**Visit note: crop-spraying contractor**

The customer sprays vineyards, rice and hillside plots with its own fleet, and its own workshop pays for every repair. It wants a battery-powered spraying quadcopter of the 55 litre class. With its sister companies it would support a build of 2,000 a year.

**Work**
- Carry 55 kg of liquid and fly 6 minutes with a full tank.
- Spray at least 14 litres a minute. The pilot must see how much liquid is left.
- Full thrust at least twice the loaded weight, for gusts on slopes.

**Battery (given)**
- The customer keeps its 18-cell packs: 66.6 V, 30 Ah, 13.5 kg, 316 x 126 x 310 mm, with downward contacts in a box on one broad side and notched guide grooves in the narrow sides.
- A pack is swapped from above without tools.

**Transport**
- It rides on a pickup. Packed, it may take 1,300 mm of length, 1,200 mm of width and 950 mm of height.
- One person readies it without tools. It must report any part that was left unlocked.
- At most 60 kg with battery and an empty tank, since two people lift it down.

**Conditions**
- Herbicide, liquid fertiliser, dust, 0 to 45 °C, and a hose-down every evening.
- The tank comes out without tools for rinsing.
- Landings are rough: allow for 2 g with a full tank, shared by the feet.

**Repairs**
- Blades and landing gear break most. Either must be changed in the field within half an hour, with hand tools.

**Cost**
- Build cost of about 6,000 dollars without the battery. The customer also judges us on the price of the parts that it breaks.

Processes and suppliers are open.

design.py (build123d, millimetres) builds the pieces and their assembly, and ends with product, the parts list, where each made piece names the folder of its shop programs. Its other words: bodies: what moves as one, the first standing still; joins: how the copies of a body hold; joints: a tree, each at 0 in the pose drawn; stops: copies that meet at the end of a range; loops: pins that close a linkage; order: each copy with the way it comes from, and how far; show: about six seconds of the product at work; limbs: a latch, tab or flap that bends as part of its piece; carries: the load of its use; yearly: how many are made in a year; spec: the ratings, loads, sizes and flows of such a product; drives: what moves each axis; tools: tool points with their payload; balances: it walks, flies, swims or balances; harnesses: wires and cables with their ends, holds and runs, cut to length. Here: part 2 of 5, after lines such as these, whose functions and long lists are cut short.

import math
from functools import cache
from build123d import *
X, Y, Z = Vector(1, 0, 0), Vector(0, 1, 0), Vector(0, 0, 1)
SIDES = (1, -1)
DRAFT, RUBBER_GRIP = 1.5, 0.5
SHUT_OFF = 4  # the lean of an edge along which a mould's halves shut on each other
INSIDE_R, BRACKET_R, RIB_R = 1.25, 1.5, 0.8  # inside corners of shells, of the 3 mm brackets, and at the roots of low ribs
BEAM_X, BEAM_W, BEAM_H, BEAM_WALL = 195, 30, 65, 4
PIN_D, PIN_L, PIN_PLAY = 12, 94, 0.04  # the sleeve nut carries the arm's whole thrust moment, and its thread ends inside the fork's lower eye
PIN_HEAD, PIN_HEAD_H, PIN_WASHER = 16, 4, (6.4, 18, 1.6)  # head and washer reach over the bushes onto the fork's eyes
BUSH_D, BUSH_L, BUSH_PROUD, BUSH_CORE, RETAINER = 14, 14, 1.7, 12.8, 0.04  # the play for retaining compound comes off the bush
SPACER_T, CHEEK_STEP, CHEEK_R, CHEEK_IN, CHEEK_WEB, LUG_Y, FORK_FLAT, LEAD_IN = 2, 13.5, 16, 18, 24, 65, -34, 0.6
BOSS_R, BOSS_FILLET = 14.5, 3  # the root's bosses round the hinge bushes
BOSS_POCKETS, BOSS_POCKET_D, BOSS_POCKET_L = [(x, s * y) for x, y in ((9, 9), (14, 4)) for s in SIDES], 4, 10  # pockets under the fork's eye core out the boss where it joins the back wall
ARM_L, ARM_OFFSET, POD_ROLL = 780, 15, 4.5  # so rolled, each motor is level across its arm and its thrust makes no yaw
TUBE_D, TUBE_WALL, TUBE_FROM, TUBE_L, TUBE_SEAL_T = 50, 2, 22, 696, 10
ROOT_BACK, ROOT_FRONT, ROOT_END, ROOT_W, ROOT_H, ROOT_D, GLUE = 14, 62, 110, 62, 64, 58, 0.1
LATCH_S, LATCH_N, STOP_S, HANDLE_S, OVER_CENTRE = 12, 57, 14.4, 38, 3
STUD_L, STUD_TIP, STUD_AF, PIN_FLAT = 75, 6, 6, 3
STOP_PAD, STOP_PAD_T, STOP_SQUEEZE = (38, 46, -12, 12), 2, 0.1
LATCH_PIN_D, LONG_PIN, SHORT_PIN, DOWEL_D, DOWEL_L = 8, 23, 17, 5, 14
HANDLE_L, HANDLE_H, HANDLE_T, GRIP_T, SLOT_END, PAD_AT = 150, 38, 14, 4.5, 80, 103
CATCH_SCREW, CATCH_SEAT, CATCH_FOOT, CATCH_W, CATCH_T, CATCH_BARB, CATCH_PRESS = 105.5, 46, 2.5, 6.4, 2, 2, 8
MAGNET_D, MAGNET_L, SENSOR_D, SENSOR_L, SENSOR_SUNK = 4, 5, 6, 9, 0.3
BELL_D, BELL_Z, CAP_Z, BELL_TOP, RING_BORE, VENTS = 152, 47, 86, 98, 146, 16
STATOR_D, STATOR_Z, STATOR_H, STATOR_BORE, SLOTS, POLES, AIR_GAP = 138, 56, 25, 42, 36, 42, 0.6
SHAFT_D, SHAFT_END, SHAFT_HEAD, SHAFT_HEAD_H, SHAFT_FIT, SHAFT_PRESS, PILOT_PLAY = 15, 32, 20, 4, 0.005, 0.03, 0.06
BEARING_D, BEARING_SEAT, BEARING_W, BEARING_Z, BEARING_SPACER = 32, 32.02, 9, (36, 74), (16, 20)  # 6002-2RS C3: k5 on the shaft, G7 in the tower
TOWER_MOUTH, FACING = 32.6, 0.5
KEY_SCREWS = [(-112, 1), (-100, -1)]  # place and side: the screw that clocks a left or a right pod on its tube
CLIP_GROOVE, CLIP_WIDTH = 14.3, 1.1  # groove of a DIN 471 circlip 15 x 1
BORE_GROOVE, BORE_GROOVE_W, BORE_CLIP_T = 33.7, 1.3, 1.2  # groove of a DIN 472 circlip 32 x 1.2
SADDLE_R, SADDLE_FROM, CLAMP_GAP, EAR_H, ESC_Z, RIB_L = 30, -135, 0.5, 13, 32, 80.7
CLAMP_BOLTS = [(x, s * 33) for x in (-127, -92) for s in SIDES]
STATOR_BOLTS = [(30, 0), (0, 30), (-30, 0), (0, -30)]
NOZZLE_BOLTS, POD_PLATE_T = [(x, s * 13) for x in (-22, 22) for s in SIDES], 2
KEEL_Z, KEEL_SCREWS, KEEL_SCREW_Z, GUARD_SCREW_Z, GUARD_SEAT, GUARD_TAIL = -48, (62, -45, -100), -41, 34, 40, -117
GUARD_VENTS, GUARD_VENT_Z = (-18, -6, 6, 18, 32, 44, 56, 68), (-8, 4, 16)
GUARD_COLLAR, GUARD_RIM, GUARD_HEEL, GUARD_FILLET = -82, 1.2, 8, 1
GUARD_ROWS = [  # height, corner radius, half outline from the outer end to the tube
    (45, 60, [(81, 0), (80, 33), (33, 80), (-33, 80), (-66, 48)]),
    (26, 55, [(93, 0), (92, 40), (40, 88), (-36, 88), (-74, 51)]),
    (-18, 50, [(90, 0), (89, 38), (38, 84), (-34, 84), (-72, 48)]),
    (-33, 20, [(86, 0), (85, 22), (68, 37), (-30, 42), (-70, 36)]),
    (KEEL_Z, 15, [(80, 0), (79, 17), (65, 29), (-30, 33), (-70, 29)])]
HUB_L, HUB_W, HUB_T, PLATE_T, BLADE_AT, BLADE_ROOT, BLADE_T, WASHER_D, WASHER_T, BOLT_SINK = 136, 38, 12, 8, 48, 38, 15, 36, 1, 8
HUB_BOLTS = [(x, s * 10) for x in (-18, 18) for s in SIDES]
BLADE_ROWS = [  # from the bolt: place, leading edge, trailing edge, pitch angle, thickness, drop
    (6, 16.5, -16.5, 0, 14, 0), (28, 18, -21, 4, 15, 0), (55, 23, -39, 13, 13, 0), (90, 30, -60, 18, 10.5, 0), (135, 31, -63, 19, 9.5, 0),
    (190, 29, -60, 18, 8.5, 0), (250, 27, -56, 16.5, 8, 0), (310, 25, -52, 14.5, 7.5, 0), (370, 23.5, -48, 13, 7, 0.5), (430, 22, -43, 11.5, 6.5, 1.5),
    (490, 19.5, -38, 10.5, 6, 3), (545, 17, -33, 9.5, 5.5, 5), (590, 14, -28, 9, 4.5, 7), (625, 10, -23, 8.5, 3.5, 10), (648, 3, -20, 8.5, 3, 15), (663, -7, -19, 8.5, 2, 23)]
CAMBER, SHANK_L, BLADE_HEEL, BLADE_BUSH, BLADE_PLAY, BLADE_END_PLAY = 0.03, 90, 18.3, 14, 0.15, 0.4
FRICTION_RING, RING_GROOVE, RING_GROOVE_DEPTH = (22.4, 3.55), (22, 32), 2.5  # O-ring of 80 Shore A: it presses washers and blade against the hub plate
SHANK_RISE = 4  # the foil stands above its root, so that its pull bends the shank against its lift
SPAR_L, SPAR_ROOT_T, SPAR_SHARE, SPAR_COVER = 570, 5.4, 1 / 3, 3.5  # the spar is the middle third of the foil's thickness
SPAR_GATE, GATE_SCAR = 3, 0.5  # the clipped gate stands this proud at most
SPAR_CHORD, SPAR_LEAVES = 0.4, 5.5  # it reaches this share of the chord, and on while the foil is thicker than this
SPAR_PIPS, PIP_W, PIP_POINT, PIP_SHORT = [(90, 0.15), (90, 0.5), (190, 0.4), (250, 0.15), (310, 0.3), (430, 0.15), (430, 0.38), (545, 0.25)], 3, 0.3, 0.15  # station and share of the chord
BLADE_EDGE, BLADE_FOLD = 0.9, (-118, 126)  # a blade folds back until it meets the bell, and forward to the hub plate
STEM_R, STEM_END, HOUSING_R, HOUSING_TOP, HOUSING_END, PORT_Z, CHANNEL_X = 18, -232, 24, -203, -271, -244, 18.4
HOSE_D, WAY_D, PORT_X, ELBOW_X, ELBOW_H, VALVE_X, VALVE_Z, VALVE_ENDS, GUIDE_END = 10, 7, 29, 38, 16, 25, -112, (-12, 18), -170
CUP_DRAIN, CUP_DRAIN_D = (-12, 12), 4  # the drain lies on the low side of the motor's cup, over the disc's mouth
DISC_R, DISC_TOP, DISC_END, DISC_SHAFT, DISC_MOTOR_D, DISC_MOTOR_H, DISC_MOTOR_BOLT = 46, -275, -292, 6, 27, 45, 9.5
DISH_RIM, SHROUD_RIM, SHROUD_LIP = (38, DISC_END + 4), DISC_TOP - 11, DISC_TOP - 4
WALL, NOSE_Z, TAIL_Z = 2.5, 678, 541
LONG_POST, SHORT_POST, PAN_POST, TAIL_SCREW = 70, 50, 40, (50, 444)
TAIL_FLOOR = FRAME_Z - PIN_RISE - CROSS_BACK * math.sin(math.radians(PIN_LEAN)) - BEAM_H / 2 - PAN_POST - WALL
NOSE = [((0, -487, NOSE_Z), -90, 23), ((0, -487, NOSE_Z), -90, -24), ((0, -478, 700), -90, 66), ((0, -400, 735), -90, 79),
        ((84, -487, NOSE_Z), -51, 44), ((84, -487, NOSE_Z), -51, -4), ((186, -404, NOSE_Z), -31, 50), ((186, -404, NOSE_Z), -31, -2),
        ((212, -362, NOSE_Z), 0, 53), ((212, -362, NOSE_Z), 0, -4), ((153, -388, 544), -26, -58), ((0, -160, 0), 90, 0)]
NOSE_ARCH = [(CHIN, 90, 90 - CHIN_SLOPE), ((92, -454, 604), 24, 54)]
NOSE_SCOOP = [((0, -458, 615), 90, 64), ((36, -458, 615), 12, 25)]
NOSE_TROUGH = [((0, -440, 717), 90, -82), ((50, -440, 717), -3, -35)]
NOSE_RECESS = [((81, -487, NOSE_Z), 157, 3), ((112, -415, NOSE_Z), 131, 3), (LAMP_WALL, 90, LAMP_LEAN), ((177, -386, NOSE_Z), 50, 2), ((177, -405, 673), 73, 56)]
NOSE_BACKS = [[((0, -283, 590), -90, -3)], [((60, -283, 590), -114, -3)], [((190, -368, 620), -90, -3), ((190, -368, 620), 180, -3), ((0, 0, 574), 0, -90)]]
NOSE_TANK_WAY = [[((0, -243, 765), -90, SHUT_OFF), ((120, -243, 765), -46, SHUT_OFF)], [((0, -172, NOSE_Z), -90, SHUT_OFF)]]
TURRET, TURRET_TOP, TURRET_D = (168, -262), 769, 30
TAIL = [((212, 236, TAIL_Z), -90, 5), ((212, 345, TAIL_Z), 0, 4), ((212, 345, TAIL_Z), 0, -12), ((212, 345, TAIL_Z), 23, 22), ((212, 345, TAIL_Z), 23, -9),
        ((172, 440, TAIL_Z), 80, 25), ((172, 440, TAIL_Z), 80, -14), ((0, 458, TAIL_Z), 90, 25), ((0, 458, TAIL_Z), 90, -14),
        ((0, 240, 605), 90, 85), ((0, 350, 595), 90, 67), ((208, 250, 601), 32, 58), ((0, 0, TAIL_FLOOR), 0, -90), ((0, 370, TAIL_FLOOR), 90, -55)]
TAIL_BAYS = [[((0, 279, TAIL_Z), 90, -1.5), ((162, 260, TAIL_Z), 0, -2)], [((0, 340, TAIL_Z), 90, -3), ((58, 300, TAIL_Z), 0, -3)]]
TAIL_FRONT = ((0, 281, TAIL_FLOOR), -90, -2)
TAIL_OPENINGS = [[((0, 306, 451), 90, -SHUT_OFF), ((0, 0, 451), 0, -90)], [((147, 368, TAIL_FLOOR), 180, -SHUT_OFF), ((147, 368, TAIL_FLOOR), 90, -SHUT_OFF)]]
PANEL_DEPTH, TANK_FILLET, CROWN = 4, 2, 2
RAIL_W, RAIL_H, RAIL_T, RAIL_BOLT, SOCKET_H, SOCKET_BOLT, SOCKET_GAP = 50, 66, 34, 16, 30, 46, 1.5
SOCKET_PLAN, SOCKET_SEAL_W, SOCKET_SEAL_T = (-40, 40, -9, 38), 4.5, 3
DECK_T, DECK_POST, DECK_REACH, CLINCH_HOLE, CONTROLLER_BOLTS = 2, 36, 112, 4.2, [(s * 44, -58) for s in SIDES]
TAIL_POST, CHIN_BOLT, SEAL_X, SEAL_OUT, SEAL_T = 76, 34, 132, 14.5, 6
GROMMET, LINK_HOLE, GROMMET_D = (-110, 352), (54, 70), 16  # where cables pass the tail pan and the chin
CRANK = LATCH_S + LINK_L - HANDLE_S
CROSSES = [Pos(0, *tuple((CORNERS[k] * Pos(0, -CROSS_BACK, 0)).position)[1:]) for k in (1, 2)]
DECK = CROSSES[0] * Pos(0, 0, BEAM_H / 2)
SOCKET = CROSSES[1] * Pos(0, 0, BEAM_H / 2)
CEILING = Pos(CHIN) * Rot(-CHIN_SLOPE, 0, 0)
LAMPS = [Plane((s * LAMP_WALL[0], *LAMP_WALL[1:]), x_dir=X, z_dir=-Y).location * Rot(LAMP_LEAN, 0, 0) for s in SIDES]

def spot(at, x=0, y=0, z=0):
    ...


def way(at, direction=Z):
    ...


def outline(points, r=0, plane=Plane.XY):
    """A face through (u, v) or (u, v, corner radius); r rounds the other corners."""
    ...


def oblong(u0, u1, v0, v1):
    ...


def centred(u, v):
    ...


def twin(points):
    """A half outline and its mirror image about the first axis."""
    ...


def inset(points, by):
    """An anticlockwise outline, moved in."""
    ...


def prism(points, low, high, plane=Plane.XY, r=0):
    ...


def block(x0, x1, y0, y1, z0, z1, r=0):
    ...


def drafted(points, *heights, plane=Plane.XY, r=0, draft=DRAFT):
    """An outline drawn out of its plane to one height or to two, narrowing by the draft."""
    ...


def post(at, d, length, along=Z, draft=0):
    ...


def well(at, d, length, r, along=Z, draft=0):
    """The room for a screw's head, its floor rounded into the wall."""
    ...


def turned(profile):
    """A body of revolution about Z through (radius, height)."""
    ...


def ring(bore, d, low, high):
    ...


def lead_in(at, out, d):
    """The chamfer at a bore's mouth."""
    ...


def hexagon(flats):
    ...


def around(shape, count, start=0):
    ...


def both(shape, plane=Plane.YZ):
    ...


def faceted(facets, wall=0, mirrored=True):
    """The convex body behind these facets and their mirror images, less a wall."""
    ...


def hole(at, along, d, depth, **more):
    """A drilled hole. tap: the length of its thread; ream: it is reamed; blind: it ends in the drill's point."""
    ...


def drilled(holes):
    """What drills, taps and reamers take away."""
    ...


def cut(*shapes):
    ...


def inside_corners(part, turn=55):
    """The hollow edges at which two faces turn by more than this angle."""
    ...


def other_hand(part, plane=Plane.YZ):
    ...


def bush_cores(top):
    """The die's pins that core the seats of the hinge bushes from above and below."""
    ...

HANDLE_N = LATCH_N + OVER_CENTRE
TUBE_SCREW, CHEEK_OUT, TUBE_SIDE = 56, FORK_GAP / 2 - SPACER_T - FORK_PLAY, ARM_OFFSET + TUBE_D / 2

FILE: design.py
ROOT_HOLES = [hole((0, 0, ROOT_H / 2), -Z, BUSH_D, ROOT_H + 1, ream=True), hole((HANDLE_S, HANDLE_N, 13), -Z, DOWEL_D + 0.03, 27, ream=True),
              hole((CATCH_SCREW, CATCH_SEAT, 0), -Y, 3, 9, tap=9),
              *[hole((TUBE_SCREW, ARM_OFFSET, s * ROOT_W / 2), Z * -s, 4, 10, tap=10) for s in SIDES]]


def root_core():
    r = TUBE_D / 2
    return Pos(0, ARM_OFFSET, 0) * (Plane.YZ * turned([(0, ROOT_BACK - 1), (22.6, ROOT_BACK - 1), (23, TUBE_FROM), (r - 1.4, TUBE_FROM), (r - 0.2, ROOT_END), (0, ROOT_END)]))


def cheek_room():
    """Between the cheeks, the die's parting steps over to the hinge pin."""
    return drafted(oblong(-60, STOP_S, -CHEEK_WEB, CHEEK_WEB), -60, plane=Plane.XZ, draft=-1)


def cheek_mouth():
    """It bevels the cheeks' tips, beyond which the step of the parting leans."""
    return drafted(twin([(-60, CHEEK_WEB + 20), (1 - CHEEK_R, CHEEK_WEB - 0.2)]), -ARM_OFFSET - 10, plane=Plane.XZ, draft=-SHUT_OFF)


@cache
def root_casting():
    """The hinge pin stands at the origin; the die parts through the tube's axis, and slides core the bores."""
    parting, top, side = Plane.XZ.offset(-ARM_OFFSET), ROOT_H / 2, ROOT_W / 2
    middle = (ROOT_BACK + ROOT_FRONT) / 2
    frame = oblong(ROOT_BACK + 3, ROOT_FRONT - 2.5, 2 - side, side - 2)
    with BuildPart() as p:
        add(drafted(oblong(ROOT_BACK, ROOT_FRONT, -side, side), side, -side, plane=parting))
        for a, b in zip(frame, frame[1:] + frame[:1]):  # a star of ribs in both flanks
            between = ((a[0] + b[0]) / 2, (a[1] + b[1]) / 2)
            for edge in ((a, between), (between, b)):
                cut(*both(drafted(inset([*edge, (middle, 0)], 1.2), 11 - side, plane=parting.offset(side), r=1.2, draft=2), parting))
        add(post((ROOT_BACK + 2, ARM_OFFSET, 0), ROOT_D, ROOT_END - ROOT_BACK - 2, X))
        cut(cheek_room())
        plan = [(ROOT_BACK + 2, ARM_OFFSET - side + 0.2), (0.6 - CHEEK_R, 0.6 - CHEEK_R, CHEEK_R - 2), (-CHEEK_R - 0.6, ARM_OFFSET), (ROOT_BACK + 2, ARM_OFFSET + 20)]
        cheek = prism(plan, CHEEK_WEB - 1, top + 1) & drafted(oblong(-30, 30, CHEEK_WEB, top + 2), 20, -40, plane=Plane.XZ, draft=1)
        cheek &= drafted(oblong(-30, 30, 0, top), side, -side, plane=parting, draft=1)
        # the boss round the bush runs on at its full width into the back wall, and is rounded into it
        boss = post((0, 0, 0), 2 * BOSS_R, top) + block(0, STOP_S + 1, -BOSS_R, BOSS_R, 0, top)
        under = [(-30, CHEEK_IN), (STOP_S, CHEEK_IN, BOSS_FILLET), (STOP_S, CHEEK_IN - 2 * BOSS_FILLET), (30, CHEEK_IN - 2 * BOSS_FILLET), (30, top - 2), (-30, top - 2)]
        cheek += boss & drafted(under, 20, -20, plane=Plane.XZ)
        add(drafted(oblong(CATCH_SCREW - 4.5, ROOT_END + 9, -4.4, 4.4), ARM_OFFSET - CATCH_SEAT, plane=parting).split(Plane.YZ.offset(ROOT_END), Keep.BOTTOM))  # seat of the safety catch
        eye = prism([(HANDLE_S - 9, 36), (HANDLE_S + 9, 36), (HANDLE_S + 7, HANDLE_N + 7, 6.5), (HANDLE_S - 7, HANDLE_N + 7, 6.5)], 0, top)
        add(both(cheek, Plane.XY) + both(eye & drafted(oblong(0, 70, 4, 12.4), -60, plane=parting, draft=1), Plane.XY))
        cut(root_core(), cheek_mouth(), *bush_cores(top + 1))
        cut(*[post((x, y, s * (top + 1)), BOSS_POCKET_D, BOSS_POCKET_L, Z * -s, 3) for x, y in BOSS_POCKETS for s in SIDES])
    return p.part


def make_arm_root():
    with BuildPart() as p:
        add(root_casting())
        cut(post((TUBE_FROM, ARM_OFFSET, 0), TUBE_D + GLUE, ROOT_END, X), lead_in((ROOT_END, ARM_OFFSET, 0), X, TUBE_D + GLUE))
        cut(*both(block(-20, CHEEK_STEP, -30, 60, CHEEK_OUT, 40), Plane.XY))
        cut(*drilled(ROOT_HOLES))
    return p.part


def make_stop_pad():
    """Polyurethane of 60 Shore D on the root's back: the spring of the toggle, which keeps it tight as the pins wear"""
    with BuildPart() as p:
        add(drafted(oblong(*STOP_PAD), -STOP_PAD_T, plane=Plane.YZ, r=1))
    return p.part


def bush(bore, d, length):
    with BuildPart() as p:
        add(ring(bore, d, 0, length))
        chamfer(p.edges().filter_by(GeomType.CIRCLE).group_by(SortBy.RADIUS)[-1], BUSH_EDGE)
    return p.part


BUSH_EDGE, HINGE_BUSH = 0.3, (PIN_D, BUSH_D - RETAINER, BUSH_L)


def make_hinge_bush():
    """Of cold-drawn bar; bonded into fork and root, the four of a hinge in line on a mandrel"""
    return bush(*HINGE_BUSH)


def make_hinge_spacer():
    """Pressed onto the end of the root's bush, with its straight edge against the cheek's step; its bevel leads the arm into the fork."""
    plan = twin([(1 - CHEEK_R, 6), (-6, CHEEK_R - 1), (CHEEK_STEP - 0.2, CHEEK_R - 1)])
    with BuildPart() as p:
        add([prism(plan, 0, SPACER_T - LEAD_IN, r=3), drafted(plan, LEAD_IN, plane=Plane.XY.offset(SPACER_T - LEAD_IN), r=3, draft=65)])
        Hole((BUSH_D - RETAINER - 0.08) / 2)
    return p.part


SLEEVE_HOLE = hole((0, 0, -PIN_L), Z, 6, 13.5, tap=12, blind=True)


def make_sleeve_nut():
    r = (PIN_D - PIN_PLAY) / 2
    with BuildPart() as p:
        extrude(outline(hexagon(PIN_HEAD)), PIN_HEAD_H)
        add(turned([(0, -PIN_L), (r - 0.4, -PIN_L), (r, 0.4 - PIN_L), (r, 0), (0, 0)]))
        cut(*drilled([SLEEVE_HOLE]))
    return p.part


PAD_REACH = HANDLE_N - TUBE_SIDE
HANDLE_HOLES = [hole((0, 0, HANDLE_H / 2), -Z, DOWEL_D - 0.02, HANDLE_H + 1, ream=True), hole((CRANK, -OVER_CENTRE, 12), -Z, LATCH_PIN_D, 25, ream=True),
                hole((PAD_AT, -PAD_REACH, 0), Y, MAGNET_D + GLUE, MAGNET_L + SENSOR_SUNK, blind=True),
                hole((PAD_AT + 7, -OVER_CENTRE, 0), -X, 4.5, 15)]  # the driver's way to the stud's screw


@cache
def handle_casting():
    """A fork round the root's eyes, slotted for the stud and the safety catch, with a pad that comes to rest on the tube."""
    t, eye = HANDLE_T / 2, HANDLE_T / 2 + OVER_CENTRE + 0.5
    face = twin([(-9, HANDLE_H / 2), (20, HANDLE_H / 2, 10), (44, 11, 10), (HANDLE_L, 10, 3)])
    edge = [(-7, 0), (-6.5, -t, 5.5), (CRANK + 8, -eye, 6), (SLOT_END - 2, 0), (HANDLE_L + 2, 0), (HANDLE_L + 2, GRIP_T), (SLOT_END - 8, GRIP_T), (-6.5, t, 5.5)]
    with BuildPart() as p:
        add(drafted(face, 11, -11, plane=Plane.XZ, draft=2) & prism(edge, -30, 30))
        slot = twin([(-12, 12.7), (14, 12.7, 2), (38, 4.5, 2), (SLOT_END + 0.5, 4.5, 1.2)])
        cut(*both(drafted(slot, -11, plane=Plane.XZ.offset(11), draft=2.5), Plane.XZ))
        add(drafted(oblong(PAD_AT - 7, PAD_AT + 7, -4.5, 4.5), PAD_REACH, plane=Plane.XZ, r=3))
    return p.part


CATCH_HEEL, CATCH_X, CATCH_ROOT, CATCH_TOP = CATCH_SCREW - 3.7, HANDLE_S + SLOT_END - 0.3, TUBE_SIDE + 4, HANDLE_N + GRIP_T + 7
CATCH_HOLE = hole((CATCH_SCREW, CATCH_SEAT + CATCH_FOOT, 0), -Y, 3.2, CATCH_FOOT + 1)


def make_safety_catch():
    """A leaf that stands up through the handle's slot and snaps over its grip; the thumb pushes it back before the handle will lift"""
    step, low, foot, barb = ROOT_END + 0.2, TUBE_SIDE + 0.6, CATCH_SEAT + CATCH_FOOT, HANDLE_N + GRIP_T + 0.15
    side = [(CATCH_HEEL, CATCH_SEAT), (step, CATCH_SEAT), (step, low), (CATCH_X, low), (CATCH_X, barb), (CATCH_X + CATCH_BARB + 0.5, barb), (CATCH_X + CATCH_BARB + 0.5, barb + 1),
            (CATCH_X - 0.4, CATCH_TOP), (CATCH_X - CATCH_T, CATCH_TOP), (CATCH_X - CATCH_T, CATCH_ROOT, 1), (step + 2.8, CATCH_ROOT, 1), (step + 2.8, foot), (CATCH_HEEL, foot)]
    with BuildPart() as p:
        add(drafted(side, CATCH_W / 2, -CATCH_W / 2, draft=0.6))
        cut(*drilled([CATCH_HOLE]))
    return p.part


def make_latch_handle():
    with BuildPart() as p:
        add(handle_casting())
        cut(*drilled(HANDLE_HOLES))
    return p.part


STUD_HOLE = hole((0, 0, STUD_L), -Z, 4, 11, tap=8, blind=True)
STUD_RELIEF = (3, 1.6)


def make_latch_stud():
    d, w = STUD_RELIEF
    with BuildPart() as p:
        extrude(outline(hexagon(STUD_AF)), STUD_L)
        add(turned([(0, -STUD_TIP), (1.5, -STUD_TIP), (2, 0.5 - STUD_TIP), (2, -w), (d / 2, -w), (d / 2, 0), (0, 0)]))
        cut(*drilled([STUD_HOLE]))
    return p.part


FLAT_W = 7.4
LONG_PIN_HOLE, SHORT_PIN_HOLE = hole((PIN_FLAT, 0, 0), -X, 4, 9, tap=9), hole((PIN_FLAT, 0, 0), -X, 4.1, 8)


def latch_pin(length, flats, cross_hole):
    with BuildPart() as p:
        Cylinder((LATCH_PIN_D - PIN_PLAY) / 2, length)
        chamfer(p.edges().filter_by(GeomType.CIRCLE), 0.4)
        cut(*around(block(PIN_FLAT, 6, -5, 5, -FLAT_W / 2, FLAT_W / 2), flats), *drilled([cross_hole]))
    return p.part


def make_long_pin():
    return latch_pin(LONG_PIN, 1, LONG_PIN_HOLE)


def make_short_pin():
    return latch_pin(SHORT_PIN, 2, SHORT_PIN_HOLE)


def make_arm_tube():
    with BuildPart() as p:
        with BuildSketch(Plane.YZ):
            Circle(TUBE_D / 2)
            Circle(TUBE_D / 2 - TUBE_WALL, mode=Mode.SUBTRACT)
        extrude(amount=TUBE_L)
        chamfer(p.edges().filter_by(GeomType.CIRCLE).group_by(SortBy.RADIUS)[-1], LEAD_IN)
        cut(post((TUBE_SCREW - TUBE_FROM, 0, -TUBE_D), 4.2, 2 * TUBE_D), post((HANDLE_S + PAD_AT - TUBE_FROM, 0, 0), SENSOR_D + GLUE, TUBE_D, Y))
        cut(*[post((ARM_L + x - TUBE_FROM, 0, -TUBE_D), 4.1, 2 * TUBE_D) for x, s in KEY_SCREWS])
    return p.part


def tube_seal(bore):
    """A rubber plug round the leads near each end of a tube; the single power plugs pass it one by one"""
    r, t, b = TUBE_D / 2 - TUBE_WALL + RUBBER_GRIP, TUBE_SEAL_T / 2, bore / 2
    with BuildPart() as p:
        add(turned([(b, -t), (r - 1, -t), (r, 1 - t), (r, t), (r - 3, t), (r - 3.3, 3 - t), (b + 3.3, 3 - t), (b + 3, t), (b + 0.2, t)]))
    return p.part


def make_front_tube_seal():
    return tube_seal(12)


def make_rear_tube_seal():
    return tube_seal(16.5)


# ---- Motor pod ----
MOUNT_HOLES = ([hole((x, y, z), along, 5, 16, tap=13.5) for x, y in CLAMP_BOLTS for z, along in ((CLAMP_GAP, Z), (ESC_Z, -Z))]
               + [hole((x, y, STATOR_Z), -Z, 4, 12, tap=9, blind=True) for x, y in STATOR_BOLTS]
               + [hole((0, s * GUARD_SEAT, GUARD_SCREW_Z), Y * -s, 4, 12, tap=9, blind=True) for s in SIDES])


def saddle(end, side, start=SADDLE_FROM, r=SADDLE_R):
    """Half a sleeve round the tube, above or below it."""
    return post((start - 1, 0, 0), 2 * r, end - start + 2, X) & drafted(oblong(start, end, -40, 40), side * 40, plane=Plane.XY.offset(side * CLAMP_GAP), draft=0.8)


def tower_core():
    lip = BEARING_Z[1] + BEARING_W
    return turned([(0, 10), (15.9, 10), (14.7, lip), (14, lip), (13.8, CAP_Z), (0, CAP_Z)])

@cache
def motor_mount_casting():
    """Saddle, clamp bosses, and a ribbed tower for the bearings and the stator"""
    with BuildPart() as p:
        add(saddle(42, 1))
        add([Pos(x, y, CLAMP_GAP) * drafted(centred(10.4, 10.4), ESC_Z - CLAMP_GAP, r=4.5, draft=0.9) for x, y in CLAMP_BOLTS])
        add(turned([(0, 16), (23, 16), (22.2, STATOR_Z), (21.6, STATOR_Z), (21.3, STATOR_Z + 8), (20.4, STATOR_Z + 8), (19.8, CAP_Z), (0, CAP_Z)]))
        add(drafted(centred(9, RIB_L), STATOR_Z - CLAMP_GAP, plane=Plane.XY.offset(CLAMP_GAP), r=1, draft=0.6))
        add(drafted(centred(72, 8.5), STATOR_Z - 26, plane=Plane.XY.offset(26), r=2, draft=1.2))
        cut(post((SADDLE_FROM - 1, 0, 0), TUBE_D, 200, X))
        cut(tower_core())
    return p.part


def make_motor_mount():
    with BuildPart() as p:
        add(motor_mount_casting())
        cut(post((0, 0, 0), BEARING_SEAT, BEARING_Z[1] + BEARING_W), ring(STATOR_BORE, 60, STATOR_Z, CAP_Z))
        cut(post((0, 0, 0), TOWER_MOUTH, BEARING_Z[0] - 1))  # the wider mouth leads the bearings to their seat
        cut(ring(0, BORE_GROOVE, BEARING_Z[0] - BORE_GROOVE_W, BEARING_Z[0]), *drilled(MOUNT_HOLES))
    return p.part


TONGUE, TONGUE_R = [(-66, 1), (-48, -17), (60, -17), (60, 1)], 32
KEY_HOLES = [hole(spot(Rot(s * POD_ROLL, 0, 0), x, 0, -SADDLE_R), way(Rot(s * POD_ROLL, 0, 0)), 4, 8, tap=8) for x, s in KEY_SCREWS]
CLAMP_CAP_HOLES = (KEY_HOLES + [hole((x, y, -CLAMP_GAP), -Z, 5.5, EAR_H + 1) for x, y in CLAMP_BOLTS] + [hole((0, 0, -TONGUE_R), Z, 20, 11)]
                   + [hole((x, y, KEEL_Z), Z, 3, 16, tap=13.5, blind=True) for x, y in NOZZLE_BOLTS])


@cache
def clamp_cap_casting():
    """The clamp's lower half; its tongue carries the nozzle"""
    with BuildPart() as p:
        add([saddle(-70, -1), saddle(29, -1, -82, TONGUE_R)])
        cut(prism(TONGUE, -50, 50, Plane.XZ))
        add([post((x, y, -CLAMP_GAP), 13, EAR_H - CLAMP_GAP, -Z, 2) for x, y in CLAMP_BOLTS])
        cut(*[post((x, y, -EAR_H), 5.1, EAR_H, draft=2) for x, y in CLAMP_BOLTS])
        add([post((x, y, KEEL_Z), 8.4, 30, draft=-DRAFT) for x, y in NOZZLE_BOLTS])
        cut(post((SADDLE_FROM - 1, 0, 0), TUBE_D, 200, X))
    return p.part


def make_clamp_cap():
    with BuildPart() as p:
        add(clamp_cap_casting())
        cut(*drilled(CLAMP_CAP_HOLES))
    return p.part


ROTOR_CAP_HOLES = [hole((x, y, BELL_TOP), -Z, 5, 12, tap=12) for x, y in HUB_BOLTS]
CAP_PARTING, CAP_LEGS = BELL_TOP - 3, CAP_Z - 4


@cache
def rotor_cap_casting():
    """Its ribs pump cooling air out through the slots between the legs that enter the magnet ring."""
    r, under, nose = BELL_D / 2, BELL_TOP - 3, BEARING_Z[1] + BEARING_W - FACING
    with BuildPart() as p:
        add(turned([(0, BELL_TOP + FACING), (r - 3.4, BELL_TOP + FACING), (r - 0.5, CAP_PARTING), (r - 0.8, CAP_Z), (RING_BORE / 2 + 0.6, CAP_Z), (RING_BORE / 2 + 0.4, CAP_LEGS),
                    (r - 5, CAP_LEGS), (r - 5.7, under, 1), (12.4, under, 1), (12, CAP_Z + 1), (10, CAP_Z + 1), (9.8, nose), (7.2, nose), (6.9, under), (0, under)]))
        add(around(drafted(oblong(11, 66, -1.6, 1.6), -7, plane=Plane.XY.offset(under + 1), draft=3), 6, 0))
        add([post((x, y, under + 1), 10.5, 8, -Z, 3) for x, y in HUB_BOLTS])
        cut(*around(prism([(-10.5, CAP_LEGS - 1), (10.5, CAP_LEGS - 1), (9.8, CAP_Z + 7, 2.5), (-9.8, CAP_Z + 7, 2.5)], r - 8, r + 1, Plane.YZ), VENTS))
    return p.part


def make_rotor_cap():
    with BuildPart() as p:
        add(rotor_cap_casting())
        # top and nose are faced square to the bore: they seat the propeller and close the bearing stack
        cut(above(BELL_TOP), post((0, 0, 0), BEARING_D, nose := BEARING_Z[1] + BEARING_W), lead_in((0, 0, BELL_TOP), Z, SHAFT_D))
        cut(post((0, 0, nose), SHAFT_D - SHAFT_PRESS, 200), ring(RING_BORE - GLUE, 170, 70, CAP_Z), *drilled(ROTOR_CAP_HOLES))
    return p.part


def make_motor_shaft():
    """Pressed into the rotor cap; its head centres the blade hub"""
    r, head, groove, top = (SHAFT_D + SHAFT_FIT) / 2, (SHAFT_HEAD - PILOT_PLAY) / 2, BEARING_Z[0], BELL_TOP + SHAFT_HEAD_H
    with BuildPart() as p:
        add(turned([(0, SHAFT_END), (r - 0.6, SHAFT_END), (r, SHAFT_END + 0.6), (r, BELL_TOP), (head, BELL_TOP), (head, top), (0, top)]))
        cut(ring(CLIP_GROOVE, 20, groove - CLIP_WIDTH, groove))
    return p.part


def make_bearing_spacer():
    with BuildPart() as p:
        add(ring(*BEARING_SPACER, BEARING_Z[0] + BEARING_W, BEARING_Z[1]))
    return p.part


def make_stator():
    """Laminated core on its carrier"""
    r = STATOR_D / 2
    with BuildPart() as p:
        add(turned([(STATOR_BORE / 2 + 0.02, STATOR_Z), (46, STATOR_Z), (46, STATOR_Z + STATOR_H), (39, STATOR_Z + STATOR_H), (39, STATOR_Z + 5), (STATOR_BORE / 2 + 0.02, STATOR_Z + 5)]))
        add(around(prism(twin([(45, 2), (r - 2.5, 2), (r - 1.6, 5), (r - 0.2, 5)]), STATOR_Z, STATOR_Z + STATOR_H), SLOTS))
        cut(*[post((x, y, STATOR_Z), 4.5, 6) for x, y in STATOR_BOLTS])
    return p.part


def make_winding():
    """A coil on each tooth, joined by the phase ring"""
    coil = prism(oblong(-3.9, 3.9, STATOR_Z - 4, STATOR_Z + STATOR_H + 4), 47, 65, Plane.YZ) - block(40, 70, -2, 2, STATOR_Z, STATOR_Z + STATOR_H)
    with BuildPart() as p:
        add([ring(96, 108, STATOR_Z - 7, STATOR_Z - 3), *around(coil, SLOTS)])
    return p.part


def make_magnet_ring():
    with BuildPart() as p:
        add(ring(RING_BORE, BELL_D, BELL_Z, CAP_Z))
        add(around(block(STATOR_D / 2 + AIR_GAP, RING_BORE / 2 + 0.5, -4.2, 4.2, STATOR_Z, STATOR_Z + STATOR_H), POLES))
    return p.part


def make_speed_controller():
    with BuildPart() as p:
        add(block(-120, -79, -43, 43, ESC_Z, 72, 5))
        chamfer(p.edges().group_by(Axis.Z)[-1], 3)
        add([block(-116, -83, y - 1, y + 1, 70, 76) for y in range(-35, 36, 7)])
        add(block(-136, -110, -41, 41, ESC_Z, ESC_Z + 6, 6))
        cut(block(-121, -78, -44, 44, 49, 50) - block(-119, -80, -42, 42, 49, 50, 4))  # the lid's seam
        cut(*[flute for z in (54, 62) for flute in both(block(-114, -85, 41.5, 44, z, z + 4), Plane.XZ)])
        cut(*[post((x, y, ESC_Z), 5.5, 7) for x, y in CLAMP_BOLTS[:2]])
    return p.part


@cache
def guard_body(wall=0):
    """The +Y half of the pod's skin, or the room inside it."""
    sections = []
    for (z, r, half), lift in zip(GUARD_ROWS, (0.2, -0.2, 0.8, 0.8, 0)):
        a, b = Vector(half[0]), Vector(half[1])
        points = inset([tuple(a + (a - b) * (8 / b.Y))[:2], *half[1:], (GUARD_TAIL - 12, half[-1][1]), (GUARD_TAIL - 12, -8)], wall)
        radii = (0, r - wall, r - wall, r - wall, 12 + wall, 0, 0)
        sections.append(outline([(*q, c) for q, c in zip(points, radii)], plane=Plane.XY.offset(z + lift * wall)).outer_wire())
    return Solid.make_loft(sections, ruled=True).split(Plane(Pos(0, 0, KEEL_Z + 0.3 + wall) * Rot(1, 0, 0)))


def guard_room():
    """The room inside, rounded at the creases above and below the vents."""
    room = guard_body(WALL)
    rows = room.edges().filter_by(Plane.XY).filter_by(lambda e: e.center().Y > 0 and e.center().X > GUARD_TAIL).group_by(Axis.Z, tol_digits=1)
    return room.fillet(2, rows[-2] + rows[-3])


GUARD_END = Plane((GUARD_TAIL, 0, 0), z_dir=way(Rot(0, 0, SHUT_OFF), X))
GUARD_WINDOW = [(-29.5, -1), (46.5, -1), (45, 19, 4), (-28, 19, 4)]


def guard_wells(pilot):
    """Screw wells, all along Y."""
    floor = 10 if pilot else 3
    return ([well((x, floor, KEEL_SCREW_Z), 6.4, 40, 0.4, Y, -0.6) for x in KEEL_SCREWS] + [post((x, 0, KEEL_SCREW_Z), 2.4 if pilot else 3.2, 11, Y) for x in KEEL_SCREWS]
            + [well((0, GUARD_SEAT + 3, GUARD_SCREW_Z), 8, 55, 0.5, Y, -0.6), post((0, GUARD_SEAT + 0.2, GUARD_SCREW_Z), 4.4, 4, Y)])


def guard_vents():
    """Short pins of cavity and core meet end to end in the middle of the wall."""
    places = [(x, z) for z in GUARD_VENT_Z for x in GUARD_VENTS] + [(x, GUARD_SCREW_Z) for x in GUARD_VENTS[3:6]]
    return [post((x, GUARD_SEAT, z), 4.3, 55, Y) for x, z in places]


def guard_heel(wall=0):
    """The collar round the clamp hangs below the keel."""
    side = [(GUARD_TAIL + 1, KEEL_Z + 2 + 2 * wall), (GUARD_TAIL + 7, KEEL_Z - GUARD_HEEL), (GUARD_COLLAR - 5, KEEL_Z - GUARD_HEEL), (GUARD_COLLAR + 3, KEEL_Z + 2 + 2 * wall)]
    return drafted(inset(side, wall), wall - 24, plane=Plane.XZ.offset(1))


def guard_drains():
    return [post((x, y, KEEL_Z - 8), 5, 40) for y, row in ((54, (-32, -14, 4, 22, 40)), (68, (-23, -5, 13, 31))) for x in row]


@cache
def guard(pilot):
    with BuildPart() as p:
        add([guard_body(), guard_heel()])
        add([guard_body(-GUARD_RIM) & drafted(oblong(x, x + 6, KEEL_Z + 3, GUARD_SCREW_Z + 8), -70, plane=Plane.XZ, r=1.8, draft=1) for x in (GUARD_TAIL + 1, GUARD_COLLAR - 3)])
        fillet(inside_corners(p.part), RIB_R)
        bosses = [post((x, -1, KEEL_SCREW_Z), 10.6, 45, Y, -0.6) for x in KEEL_SCREWS] + [post((0, GUARD_SEAT + 0.2, GUARD_SCREW_Z), 12.4, 55, Y, -0.6)]
        cut(guard_room().fuse(guard_heel(WALL)).cut(*bosses))
        split(bisect_by=Plane.XZ, keep=Keep.BOTTOM)
        split(bisect_by=GUARD_END)
        fillet(inside_corners(p.part), GUARD_FILLET)
        cut(prism(GUARD_WINDOW, KEEL_Z - 1, KEEL_Z + 5), *guard_wells(pilot), *guard_vents(), *guard_drains())
    return p.part


def make_guard_left():
    return guard(False)


def make_guard_right():
    return other_hand(guard(True), Plane.XZ)


def make_pod_plate():
    """Shuts a front pod where a rear one has its nozzle."""
    with BuildPart() as p:
        extrude(outline(oblong(-32, 48, -22, 22), 6), POD_PLATE_T)
        with Locations(*NOZZLE_BOLTS):
            Hole(1.7)
    return p.part


# ---- Propeller ----
def make_blade_hub():
    with BuildPart() as p:
        with BuildSketch():
            SlotOverall(HUB_L, HUB_W)
            Circle(SHAFT_HEAD / 2, mode=Mode.SUBTRACT)
            with Locations(*HUB_BOLTS):
                Circle(2.75, mode=Mode.SUBTRACT)
        extrude(amount=HUB_T)
        for s in SIDES:
            cut(post((s * BLADE_AT, 0, 0), 8.1, HUB_T), post((s * BLADE_AT, 0, 0), 14, BOLT_SINK))
            cut(Pos(s * BLADE_AT, 0, HUB_T) * ring(*RING_GROOVE, -RING_GROOVE_DEPTH, 0))
    return p.part


HUB_PLATE_HOLES = [hole((s * BLADE_AT, 0, PLATE_T), -Z, 8, PLATE_T + 4, tap=PLATE_T + 4) for s in SIDES]


def hub_plate_blank():
    with BuildSketch() as s:
        SlotOverall(HUB_L - 2, HUB_W)
        with Locations((-18, 0), (18, 0)):
            RectangleRounded(16, 29.5, 4, mode=Mode.SUBTRACT)
    return s.sketch.face()


def make_hub_plate():
    with BuildPart() as p:
        extrude(hub_plate_blank(), PLATE_T)
        cut(*drilled(HUB_PLATE_HOLES))
    return p.part


PIVOT_BUSH = (8.1, BLADE_BUSH - BLADE_PLAY, BLADE_T + 2 * WASHER_T + BLADE_END_PLAY)


def make_blade_bush():
    """The bolt clamps it between hub and plate. The blade swings on it, and its length sets the squeeze of the friction ring"""
    return bush(*PIVOT_BUSH)


def make_friction_ring():
    with BuildPart() as p:
        Torus(sum(FRICTION_RING) / 2, FRICTION_RING[1] / 2)
    return p.part


def blade_rows():
    """The blade's sections, with a faired one half-way between each two."""
    rows = BLADE_ROWS
    slopes = [[(q - p) / (c[0] - a[0]) for p, q in zip(a, c)] for a, c in zip(rows[:1] + rows, rows[1:] + rows[-1:])]
    between = [[(p + q) / 2 + (m - n) * (b[0] - a[0]) / 8 for p, q, m, n in zip(a, b, sa, sb)] for a, b, sa, sb in zip(rows, rows[1:], slopes, slopes[1:])]
    return sorted(rows + between, key=lambda row: row[0])


def blade_skin(row, u, side):
    """The point of a section's upper or lower face at this share of its chord."""
    x, lead, trail, angle, thick, drop = row
    flare = min(x / SHANK_L, 1) ** 2 * (3 - 2 * min(x / SHANK_L, 1))  # from the full, straight shank to the cambered foil
    taper = 0.6 + 0.9 * flare  # the foil is thickest at a quarter of its chord, which keeps its mass forward
    crest, y = 1 / (1 + 2 * taper), lead + (trail - lead) * u
    half = (thick - crest * BLADE_EDGE) * math.sqrt(u / crest) * ((1 - u) / (1 - crest)) ** taper / 2 + u * BLADE_EDGE / 2
    return Vector(x, y, y * math.tan(math.radians(angle)) - drop + flare * (SHANK_RISE + CAMBER * (lead - trail) * (4 * u * (1 - u) - 0.75)) + side * half)


def spar_skin(row, u, side):
    """The same for the spar, which begins behind the leading edge and ends where the foil has grown thin."""
    nose = SPAR_COVER / (row[1] - row[2])
    thick = [k / 500 for k in range(500) if (blade_skin(row, k / 500, 1) - blade_skin(row, k / 500, -1)).Z > SPAR_LEAVES]
    tail = min(1 - nose, max([SPAR_CHORD, *thick]))
    return blade_skin(row, nose + (tail - nose) * u, side * SPAR_SHARE * (u > 0))


def foil(rows, skin):
    sections = []
    for row in rows:
        upper, lower = ([skin(row, (k / 6) ** 2, side) for k in range(7)] for side in SIDES)
        sections.append(Wire([Edge.make_spline(upper[::-1] + lower[1:], parameters=list(range(13))), Edge.make_line(lower[-1], upper[-1])]))
    return Solid.make_loft(sections)


@cache
def blade_foil():
    return foil(blade_rows(), blade_skin)


@cache
def spar_foil():
    return foil([row for row in blade_rows() if row[0] <= SPAR_L], spar_skin)


def root_disc(d, thick):
    return turned([(0, -thick / 2), (d / 2 - 0.3, -thick / 2), (d / 2, 0), (d / 2 - 0.3, thick / 2), (0, thick / 2)]).rotate(Axis.Z, 180)


def spar_pip(x, u):
    """It stands out to a point on both faces; the pips and the bore's pin centre the spar in the blade's mould."""
    row = next(row for row in BLADE_ROWS if row[0] == x)
    middle, face = (blade_skin(row, u, side) for side in (0, 1))
    high = (face - middle).Z - PIP_SHORT
    squares = [Wire.make_polygon([middle + (a, b, z) for a, b in centred(w, w)]) for z, w in ((-high, PIP_POINT), (0, PIP_W), (high, PIP_POINT))]
    return Solid.make_loft(squares, ruled=True)


@cache
def make_spar_ccw():
    """The blade's first shot."""
    with BuildPart() as p:
        add(spar_foil())
        add([spar_pip(x, u) for x, u in SPAR_PIPS])
        add(root_disc(BLADE_ROOT - 2 * SPAR_COVER, SPAR_ROOT_T))
        split(bisect_by=Plane.YZ.offset(SPAR_COVER - BLADE_HEEL))
        Hole(BLADE_BUSH / 2)
    return p.part


def spar_insert():
    """The spar as it goes into the blade's mould, with the scar of its gate."""
    heel, half = SPAR_COVER - BLADE_HEEL, SPAR_GATE / 2
    return make_spar_ccw().fuse(block(heel - GATE_SCAR, heel + 1, -half, half, -half, half))


@cache
def whole_blade():
    with BuildPart() as p:
        add(blade_foil())
        cut(post((0, 0, BLADE_T / 2), WASHER_D + 1, 2, draft=-70))  # flat seat of the upper washer, which runs out into the rising shank
        add(root_disc(BLADE_ROOT, BLADE_T))
        split(bisect_by=Plane.YZ.offset(-BLADE_HEEL))
        Hole(BLADE_BUSH / 2)
    return p.part


@cache
def make_blade_ccw():
    """Shot over the still hot spar, from the flat at its heel: the two fuse into a solid blade. Blades are paired by mass, and balanced with their hub."""
    with BuildPart() as p:
        add(whole_blade())
        cut(spar_insert())
    return p.part


def make_spar_cw():
    return other_hand(make_spar_ccw(), Plane.XZ)


def make_blade_cw():
    return other_hand(make_blade_ccw(), Plane.XZ)


# ---- Nozzle ----
STEM_SCREW_Z, STEM_STEP_Z, STEM_RIVET_Z, STEM_FLANGE, STEM_FLANGE_L, NOTCH_W = -213, -223, -68, 4, 62, HOSE_D + 1
STEM_CORES = [[(0, KEEL_Z), (18, KEEL_Z), (17.7, -73), (15.4, -81), (14.3, -191), (0, -191)],
              [(0, -191), (14.3, -191), (HOUSING_R - 2, HOUSING_TOP + 3, INSIDE_R), (HOUSING_R - 1.9, HOUSING_TOP), (HOUSING_R + 0.3, HOUSING_TOP, INSIDE_R), (HOUSING_R + 0.6, STEM_END), (0, STEM_END)]]
STEM_SCREW_WAYS = [way(Rot(0, 0, a), Y * s) for s in SIDES for a in (-30, 30)]
STEM_HOLES = [hole(out * (HOUSING_R + 3) + Z * STEM_SCREW_Z, -out, 3.4, 5) for out in STEM_SCREW_WAYS]


def guide_way():
    """The channel down the stem in which the hose lies."""
    return drafted(oblong(0.2 - HOSE_D / 2, HOSE_D / 2 - 0.2, GUIDE_END - 2, VALVE_Z + 2), STEM_R - VALVE_X - 7.5, plane=Plane.YZ.offset(VALVE_X + 6), draft=0.6)


def hose_notch():
    """The bracket's notch, through which the hose rises from the valve into the pod."""
    mouth = STEM_FLANGE_L / 2 + 1
    return drafted(oblong(-NOTCH_W / 2, NOTCH_W / 2, VALVE_Z + VALVE_ENDS[1], KEEL_Z + 1), STEM_R - 2 - mouth, plane=Plane.YZ.offset(mouth), draft=0.6)


@cache
def stem_moulding():
    with BuildPart() as p:
        add(turned([(0, KEEL_Z), (21, KEEL_Z), (21, -74), (STEM_R, -82), (STEM_R, -190, INSIDE_R), (HOUSING_R + 3, -201, 4),
                    (HOUSING_R + 3, STEM_STEP_Z), (HOUSING_R + 2.3, STEM_STEP_Z - 1, INSIDE_R), (HOUSING_R + 2.3, STEM_END), (0, STEM_END)]))
        flange = drafted(oblong(-STEM_FLANGE_L / 2, STEM_FLANGE_L / 2, KEEL_Z - STEM_FLANGE - 0.1, KEEL_Z + 5), 23, -23, plane=Plane.XZ, draft=0.6)
        add(flange.split(Plane.XY.offset(KEEL_Z), Keep.BOTTOM).cut(hose_notch()))
        gusset, cheek = [(0, -84), (20, -84), (29, -62), (30, KEEL_Z - POD_PLATE_T), (0, KEEL_Z - POD_PLATE_T)], NOTCH_W / 2 + 2
        add([drafted(gusset, 1.5, -1.5, plane=Plane.XZ).mirror(Plane.YZ), drafted(gusset, cheek, -cheek, plane=Plane.XZ).cut(hose_notch())])
        add(drafted(oblong(12, VALVE_X + 4, GUIDE_END, VALVE_Z), 7, -7, plane=Plane.XZ).cut(guide_way(), post((0, 0, STEM_END), 2 * STEM_R - 1, 200)))
        fillet(inside_corners(p.part), INSIDE_R)
        add(both(post((0, 20, STEM_RIVET_Z), 6, 2.5, Y, 8) - post((0, 21.3, STEM_RIVET_Z), 2.2, 2, Y, -3), Plane.XZ))
        cut(*map(turned, STEM_CORES), *[post((x, y, KEEL_Z), 3.4, 5, -Z) for x, y in NOZZLE_BOLTS])
    return p.part


def make_nozzle_stem():
    with BuildPart() as p:
        add(stem_moulding())
        cut(*drilled(STEM_HOLES))
    return p.part


HOUSING_HOLES = [hole((PORT_X, 0, PORT_Z), -X, 12, 9.2, tap=7.6, blind=True)] + [hole(out * HOUSING_R + Z * STEM_SCREW_Z, -out, 3, 6, tap=6) for out in STEM_SCREW_WAYS]


@cache
def housing_moulding():
    """The motor's cup and heat sink; the liquid cools it on its way down the rib in its wall, and drops into the disc.
    A PTFE coat lines the channel, and thread sealant on the elbow covers the port's thread."""
    floor = HOUSING_END + 3
    with BuildPart() as p:
        add(turned([(0, HOUSING_END), (HOUSING_R - 0.7, HOUSING_END, 1.5), (HOUSING_R, HOUSING_TOP - LEAD_IN), (HOUSING_R - 1, HOUSING_TOP),
                    (HOUSING_R - 3, HOUSING_TOP), (HOUSING_R - 4.3, floor), (0, floor)]))
        add(drafted(oblong(14, 22, -7.5, 7.5), PORT_Z + 9 - floor, plane=Plane.XY.offset(floor - 1), r=1, draft=0.6))
        add(post((PORT_X, 0, PORT_Z), 17.6, PORT_X - HOUSING_R + 2.8, -X, -1))
        cut(Pos(CHANNEL_X, 0, HOUSING_END) * drafted(centred(5.6, 11), PORT_Z + 3 - HOUSING_END, r=2, draft=1), post((PORT_X, 0, PORT_Z), 10, 6, -X, 1))
        cut(post((0, 0, HOUSING_END), 8, 4), post((*CUP_DRAIN, HOUSING_END), CUP_DRAIN_D, 4, draft=3), *[post((0, s * DISC_MOTOR_BOLT, HOUSING_END), 3.4, 4) for s in SIDES])
    return p.part


def make_nozzle_housing():
    with BuildPart() as p:
        add(housing_moulding())
        cut(*drilled(HOUSING_HOLES))
    return p.part


def disc_shaft(play=0):
    """6 mm shaft with a flat."""
    return post((0, 0, DISC_END + 8), DISC_SHAFT + play, 24.5) - block((DISC_SHAFT + play - 1) / 2, 5, -5, 5, DISC_END, DISC_TOP - 2)


def make_spray_disc():
    with BuildPart() as p:
        add(turned([(0, DISC_END + 6), (2.9, DISC_END + 6), (3.1, DISC_END), (29, DISC_END), DISH_RIM, (37.9, DISC_END + 6), (28.5, DISC_END + 2), (5.2, DISC_END + 2, 1), (5, DISC_TOP - 3), (0, DISC_TOP - 3)]))
        vane = drafted(oblong(24, 34, -1, 1), DISC_TOP - DISC_END - 2, plane=Plane.XY.offset(DISC_END), draft=1)
        add(around(vane & turned([(0, DISC_END + 1), (28.8, DISC_END + 1), (38, DISC_END + 5), (38, DISC_TOP), (27, DISC_TOP), (23, DISC_TOP - 4), (0, DISC_TOP - 4)]), 12))
        cut(disc_shaft(0.12), post((0, 0, DISC_END), 3.2, 9))
    return p.part


def make_disc_shroud():
    """Its lip centres it between the vanes, to which it is welded."""
    with BuildPart() as p:
        add(turned([(22.5, DISC_TOP), (36, DISC_TOP), (DISC_R - 0.1, SHROUD_RIM + 1), (DISC_R, SHROUD_RIM), (DISC_R - 2, SHROUD_RIM), (35.2, DISC_TOP - 2, 1),
                    (24.15, DISC_TOP - 2, 1), (24, SHROUD_LIP), (22.4, SHROUD_LIP)]))
    return p.part


def make_disc_motor():
    floor = HOUSING_END + 3
    with BuildPart() as p:
        add(post((0, 0, floor), DISC_MOTOR_D, DISC_MOTOR_H))
        cut(post((0, 0, floor), DISC_SHAFT + 0.1, 9), *[post((0, s * DISC_MOTOR_BOLT, floor), 3, 7) for s in SIDES])
    return p.part


def make_disc_motor_shaft():
    with BuildPart() as p:
        add(disc_shaft())
        cut(post((0, 0, DISC_END + 8), 3, 8))
    return p.part


def make_hose_elbow():
    reach = ELBOW_X - PORT_X
    with BuildPart() as p:
        add([post((-6, 0, 0), 12, 6 + reach, X), post((0, 0, 0), 16, 1, X), block(1, 2 * reach - 1, -8, 8, -8, ELBOW_H, 4)])
        cut(post((-6, 0, 0), WAY_D, reach + 6, X), post((reach, 0, -4), WAY_D + 1, ELBOW_H + 4))
    return p.part


def make_valve_tie():
    with BuildPart() as p:
        for band, mode in ((1.2, Mode.ADD), (0, Mode.SUBTRACT)):
            r, small = STEM_R + band, VALVE_X - STEM_R + band
            out = way(Rot(0, 0, math.degrees(math.acos((r - small) / VALVE_X))), X)
            flanks = prism(twin([tuple(out * r)[:2], tuple(X * VALVE_X + out * small)[:2]]), 0, 3.6)
            add(flanks.fuse(post((0, 0, 0), 2 * r, 3.6), post((VALVE_X, 0, 0), 2 * small, 3.6)), mode=mode)
    return p.part


def make_check_valve():
    """Shuts against the tank's head when the pump stops."""
    (low, high), r, bore = VALVE_ENDS, HOSE_D / 2, WAY_D / 2
    with BuildPart() as p:
        add(turned([(bore, low), (r - 0.3, low), (r - 0.3, 0), (7, 0, 1.5), (7, 14, 1.5), (r, 14), (r, high), (bore, high)]))
    return p.part


# ---- Covers ----
NOSE_POSTS = [(spot(DECK, s * DECK_POST, -y, DECK_T), h) for y, h in ((0, LONG_POST), (DECK_REACH, SHORT_POST)) for s in SIDES]
TAIL_POSTS = [(spot(SOCKET, s * TAIL_POST), LONG_POST) for s in SIDES]
CHIN_BOLTS = [spot(CROSSES[0], s * CHIN_BOLT, 0, -BEAM_H / 2) for s in SIDES] + [spot(DECK, s * DECK_POST, -DECK_REACH, -SHORT_POST) for s in SIDES]
TAIL_SCREWS = [Vector(s * TAIL_SCREW[0], TAIL_SCREW[1], TAIL_Z) for s in SIDES]
CEILING_BOLTS = [(s * 20, 53) for s in SIDES] + [(s * 20, 100) for s in SIDES]
LAMP_BOLT = 24
NOSE_HOLES = ([hole(spot(CEILING, x, y), way(CEILING), 3.4, 4) for x, y in CEILING_BOLTS] + [hole(spot(CEILING, *LINK_HOLE), way(CEILING), GROMMET_D, 4)]
              + [hole(spot(at, 0, y), way(at, -Z), d, 4) for at in LAMPS for y, d in ((-LAMP_BOLT, 3.4), (0, 8), (LAMP_BOLT, 3.4))])

def recesses(wall=0):
    return both(faceted(NOSE_RECESS, -wall, False))


def cover_room(facets):
    """The room inside a cover, its creases rounded."""
    room = faceted(facets, WALL)
    return room.fillet(INSIDE_R, room.edges())


@cache
def nose_body(wall=0, roofed=True, hull=None):
    """The nose's skin, or the room inside it."""
    r = TURRET_D / 2 - wall
    with BuildPart() as p:
        add(hull or faceted([f for f in NOSE if roofed or f[2] <= 0], wall))
        cut(*[faceted(f, -wall) for f in (NOSE_ARCH, NOSE_SCOOP, NOSE_TROUGH)], *recesses(wall))
        add(both(Pos(TURRET) * turned([(0, NOSE_Z + 6), (r + 7, NOSE_Z + 6), (r, TURRET_TOP - wall, 4 - wall), (0, TURRET_TOP - wall)])))
    return p.part


def wells(posts):
    """Screw wells down to the tops of the cover's posts: their outsides, and their hollows."""
    tops = [at + Z * h for at, h in posts]
    return [post(at, 13, 30, draft=-DRAFT) for at in tops], [shape for at in tops for shape in (well(at + Z * WALL, 9, 30, 0.6, draft=-DRAFT), post(at, 4.4, 4))]


def wall_corners(part, turn=50):
    """A cover's inside corners, without those that only cross its rim."""
    return [edge for edge in inside_corners(part, turn) if edge.length > 2 * WALL]


def above(z):
    return block(-400, 400, -700, 700, z, 1000)


def make_nose_cover():
    bosses, hollows = wells(NOSE_POSTS)
    with BuildPart() as p:
        add(nose_body() & above(NOSE_Z))
        cut(nose_body(WALL, hull=cover_room([f for f in NOSE if f[2] >= 0])).cut(*bosses))
        cut(*recesses(WALL), *map(faceted, NOSE_TANK_WAY))
        fillet(wall_corners(p.part), INSIDE_R)
        cut(*hollows)
    return p.part


def nose_openings():
    return [faceted(NOSE_BACKS[0])] + [shape for f in NOSE_BACKS[1:] for shape in both(faceted(f, 0, False))]


def chin_wells():
    return [shape for at in CHIN_BOLTS for shape in (well(at - Z * 3, 8, 9, 0.5, -Z, -2), post(at, 4.4, 4, -Z))]


@cache
def chin_moulding():
    with BuildPart() as p:
        add(nose_body())
        cut(nose_body(WALL, False))
        cut(above(NOSE_Z).cut(*recesses(WALL)), *nose_openings())
        add([post(at, 12, 12, -Z, -2).split(Plane(CEILING).offset(1)) for at in CHIN_BOLTS])
        fillet(wall_corners(p.part, 28), INSIDE_R)
        cut(*chin_wells())
    return p.part


def make_chin_cover():
    with BuildPart() as p:
        add(chin_moulding())
        cut(*drilled(NOSE_HOLES))
    return p.part


@cache
def tail_body(wall=0):
    return faceted(TAIL, wall).cut(*[faceted(f, -wall) for f in TAIL_BAYS])


def make_tail_cover():
    """A floor in its notch roofs the rear board and closes round the battery socket"""
    bosses, hollows = wells(TAIL_POSTS)
    x0, x1, y0, y1 = SOCKET_PLAN
    floor = (faceted(TAIL_BAYS[1], -1) & above(TAIL_Z)).cut(above(TAIL_Z + WALL), faceted(TAIL_BAYS[0]))
    with BuildPart() as p:
        add([tail_body() & above(TAIL_Z), floor])
        fillet(inside_corners(p.part), INSIDE_R)
        cut(tail_body(WALL).cut(*bosses, *[post(at, 6.4, 20, draft=-1) for at in TAIL_SCREWS]))
        fillet(inside_corners(p.part, 28), INSIDE_R)
        cut(*hollows, *[post(at, 2.5, 11.5, draft=0.6) for at in TAIL_SCREWS], SOCKET * block(x0 - 1, x1 + 1, y0 - 1, y1 + 1, 0, SOCKET_H, 5))
    return p.part


SOCKET_SEAL = [inset(oblong(*SOCKET_PLAN), by) for by in (-SOCKET_SEAL_W, RUBBER_GRIP)]


def make_socket_seal():
    """Stretched round the battery socket, it lies on the tail cover's floor"""
    with BuildPart() as p:
        add(prism(SOCKET_SEAL[0], 0, SOCKET_SEAL_T, r=4))
        cut(prism(SOCKET_SEAL[1], 0, SOCKET_SEAL_T, r=4))
    return p.part


def tail_openings():
    return [faceted(TAIL_OPENINGS[0]), *both(faceted(TAIL_OPENINGS[1], 0, False))]


def pan_wells():
    """Two screws from below tie the pan's rim to the cover"""
    return [shape for at in TAIL_SCREWS for shape in (well(at - Z * WALL, 8, 100, 1, -Z, -1), post(at, 3.2, 4, -Z))]


def make_tail_pan():
    with BuildPart() as p:
        add(faceted([*TAIL, TAIL_FRONT]))
        cut(cover_room([f for f in (*TAIL, TAIL_FRONT) if f[2] < 0]).cut(*[post(at, 12, 100, -Z, -1) for at in TAIL_SCREWS]))
        cut(above(TAIL_Z), *tail_openings())
        fillet(wall_corners(p.part), INSIDE_R)
        cut(*pan_wells(), *[post((at.X, at.Y, TAIL_FLOOR), 4.4, 4) for at, h in TAIL_POSTS], post((*GROMMET, TAIL_FLOOR), GROMMET_D, 4))
    return p.part


# ---- Tank ----
def crowned(at, slope):
    """An underside that rises toward the tail by this slope, and to both sides by the crown."""
    normal = way(Rot(slope, 0, 0) * Rot(0, -CROWN, 0), -Z)
    return at, math.degrees(math.atan2(normal.Y, normal.X)), math.degrees(math.asin(normal.Z))
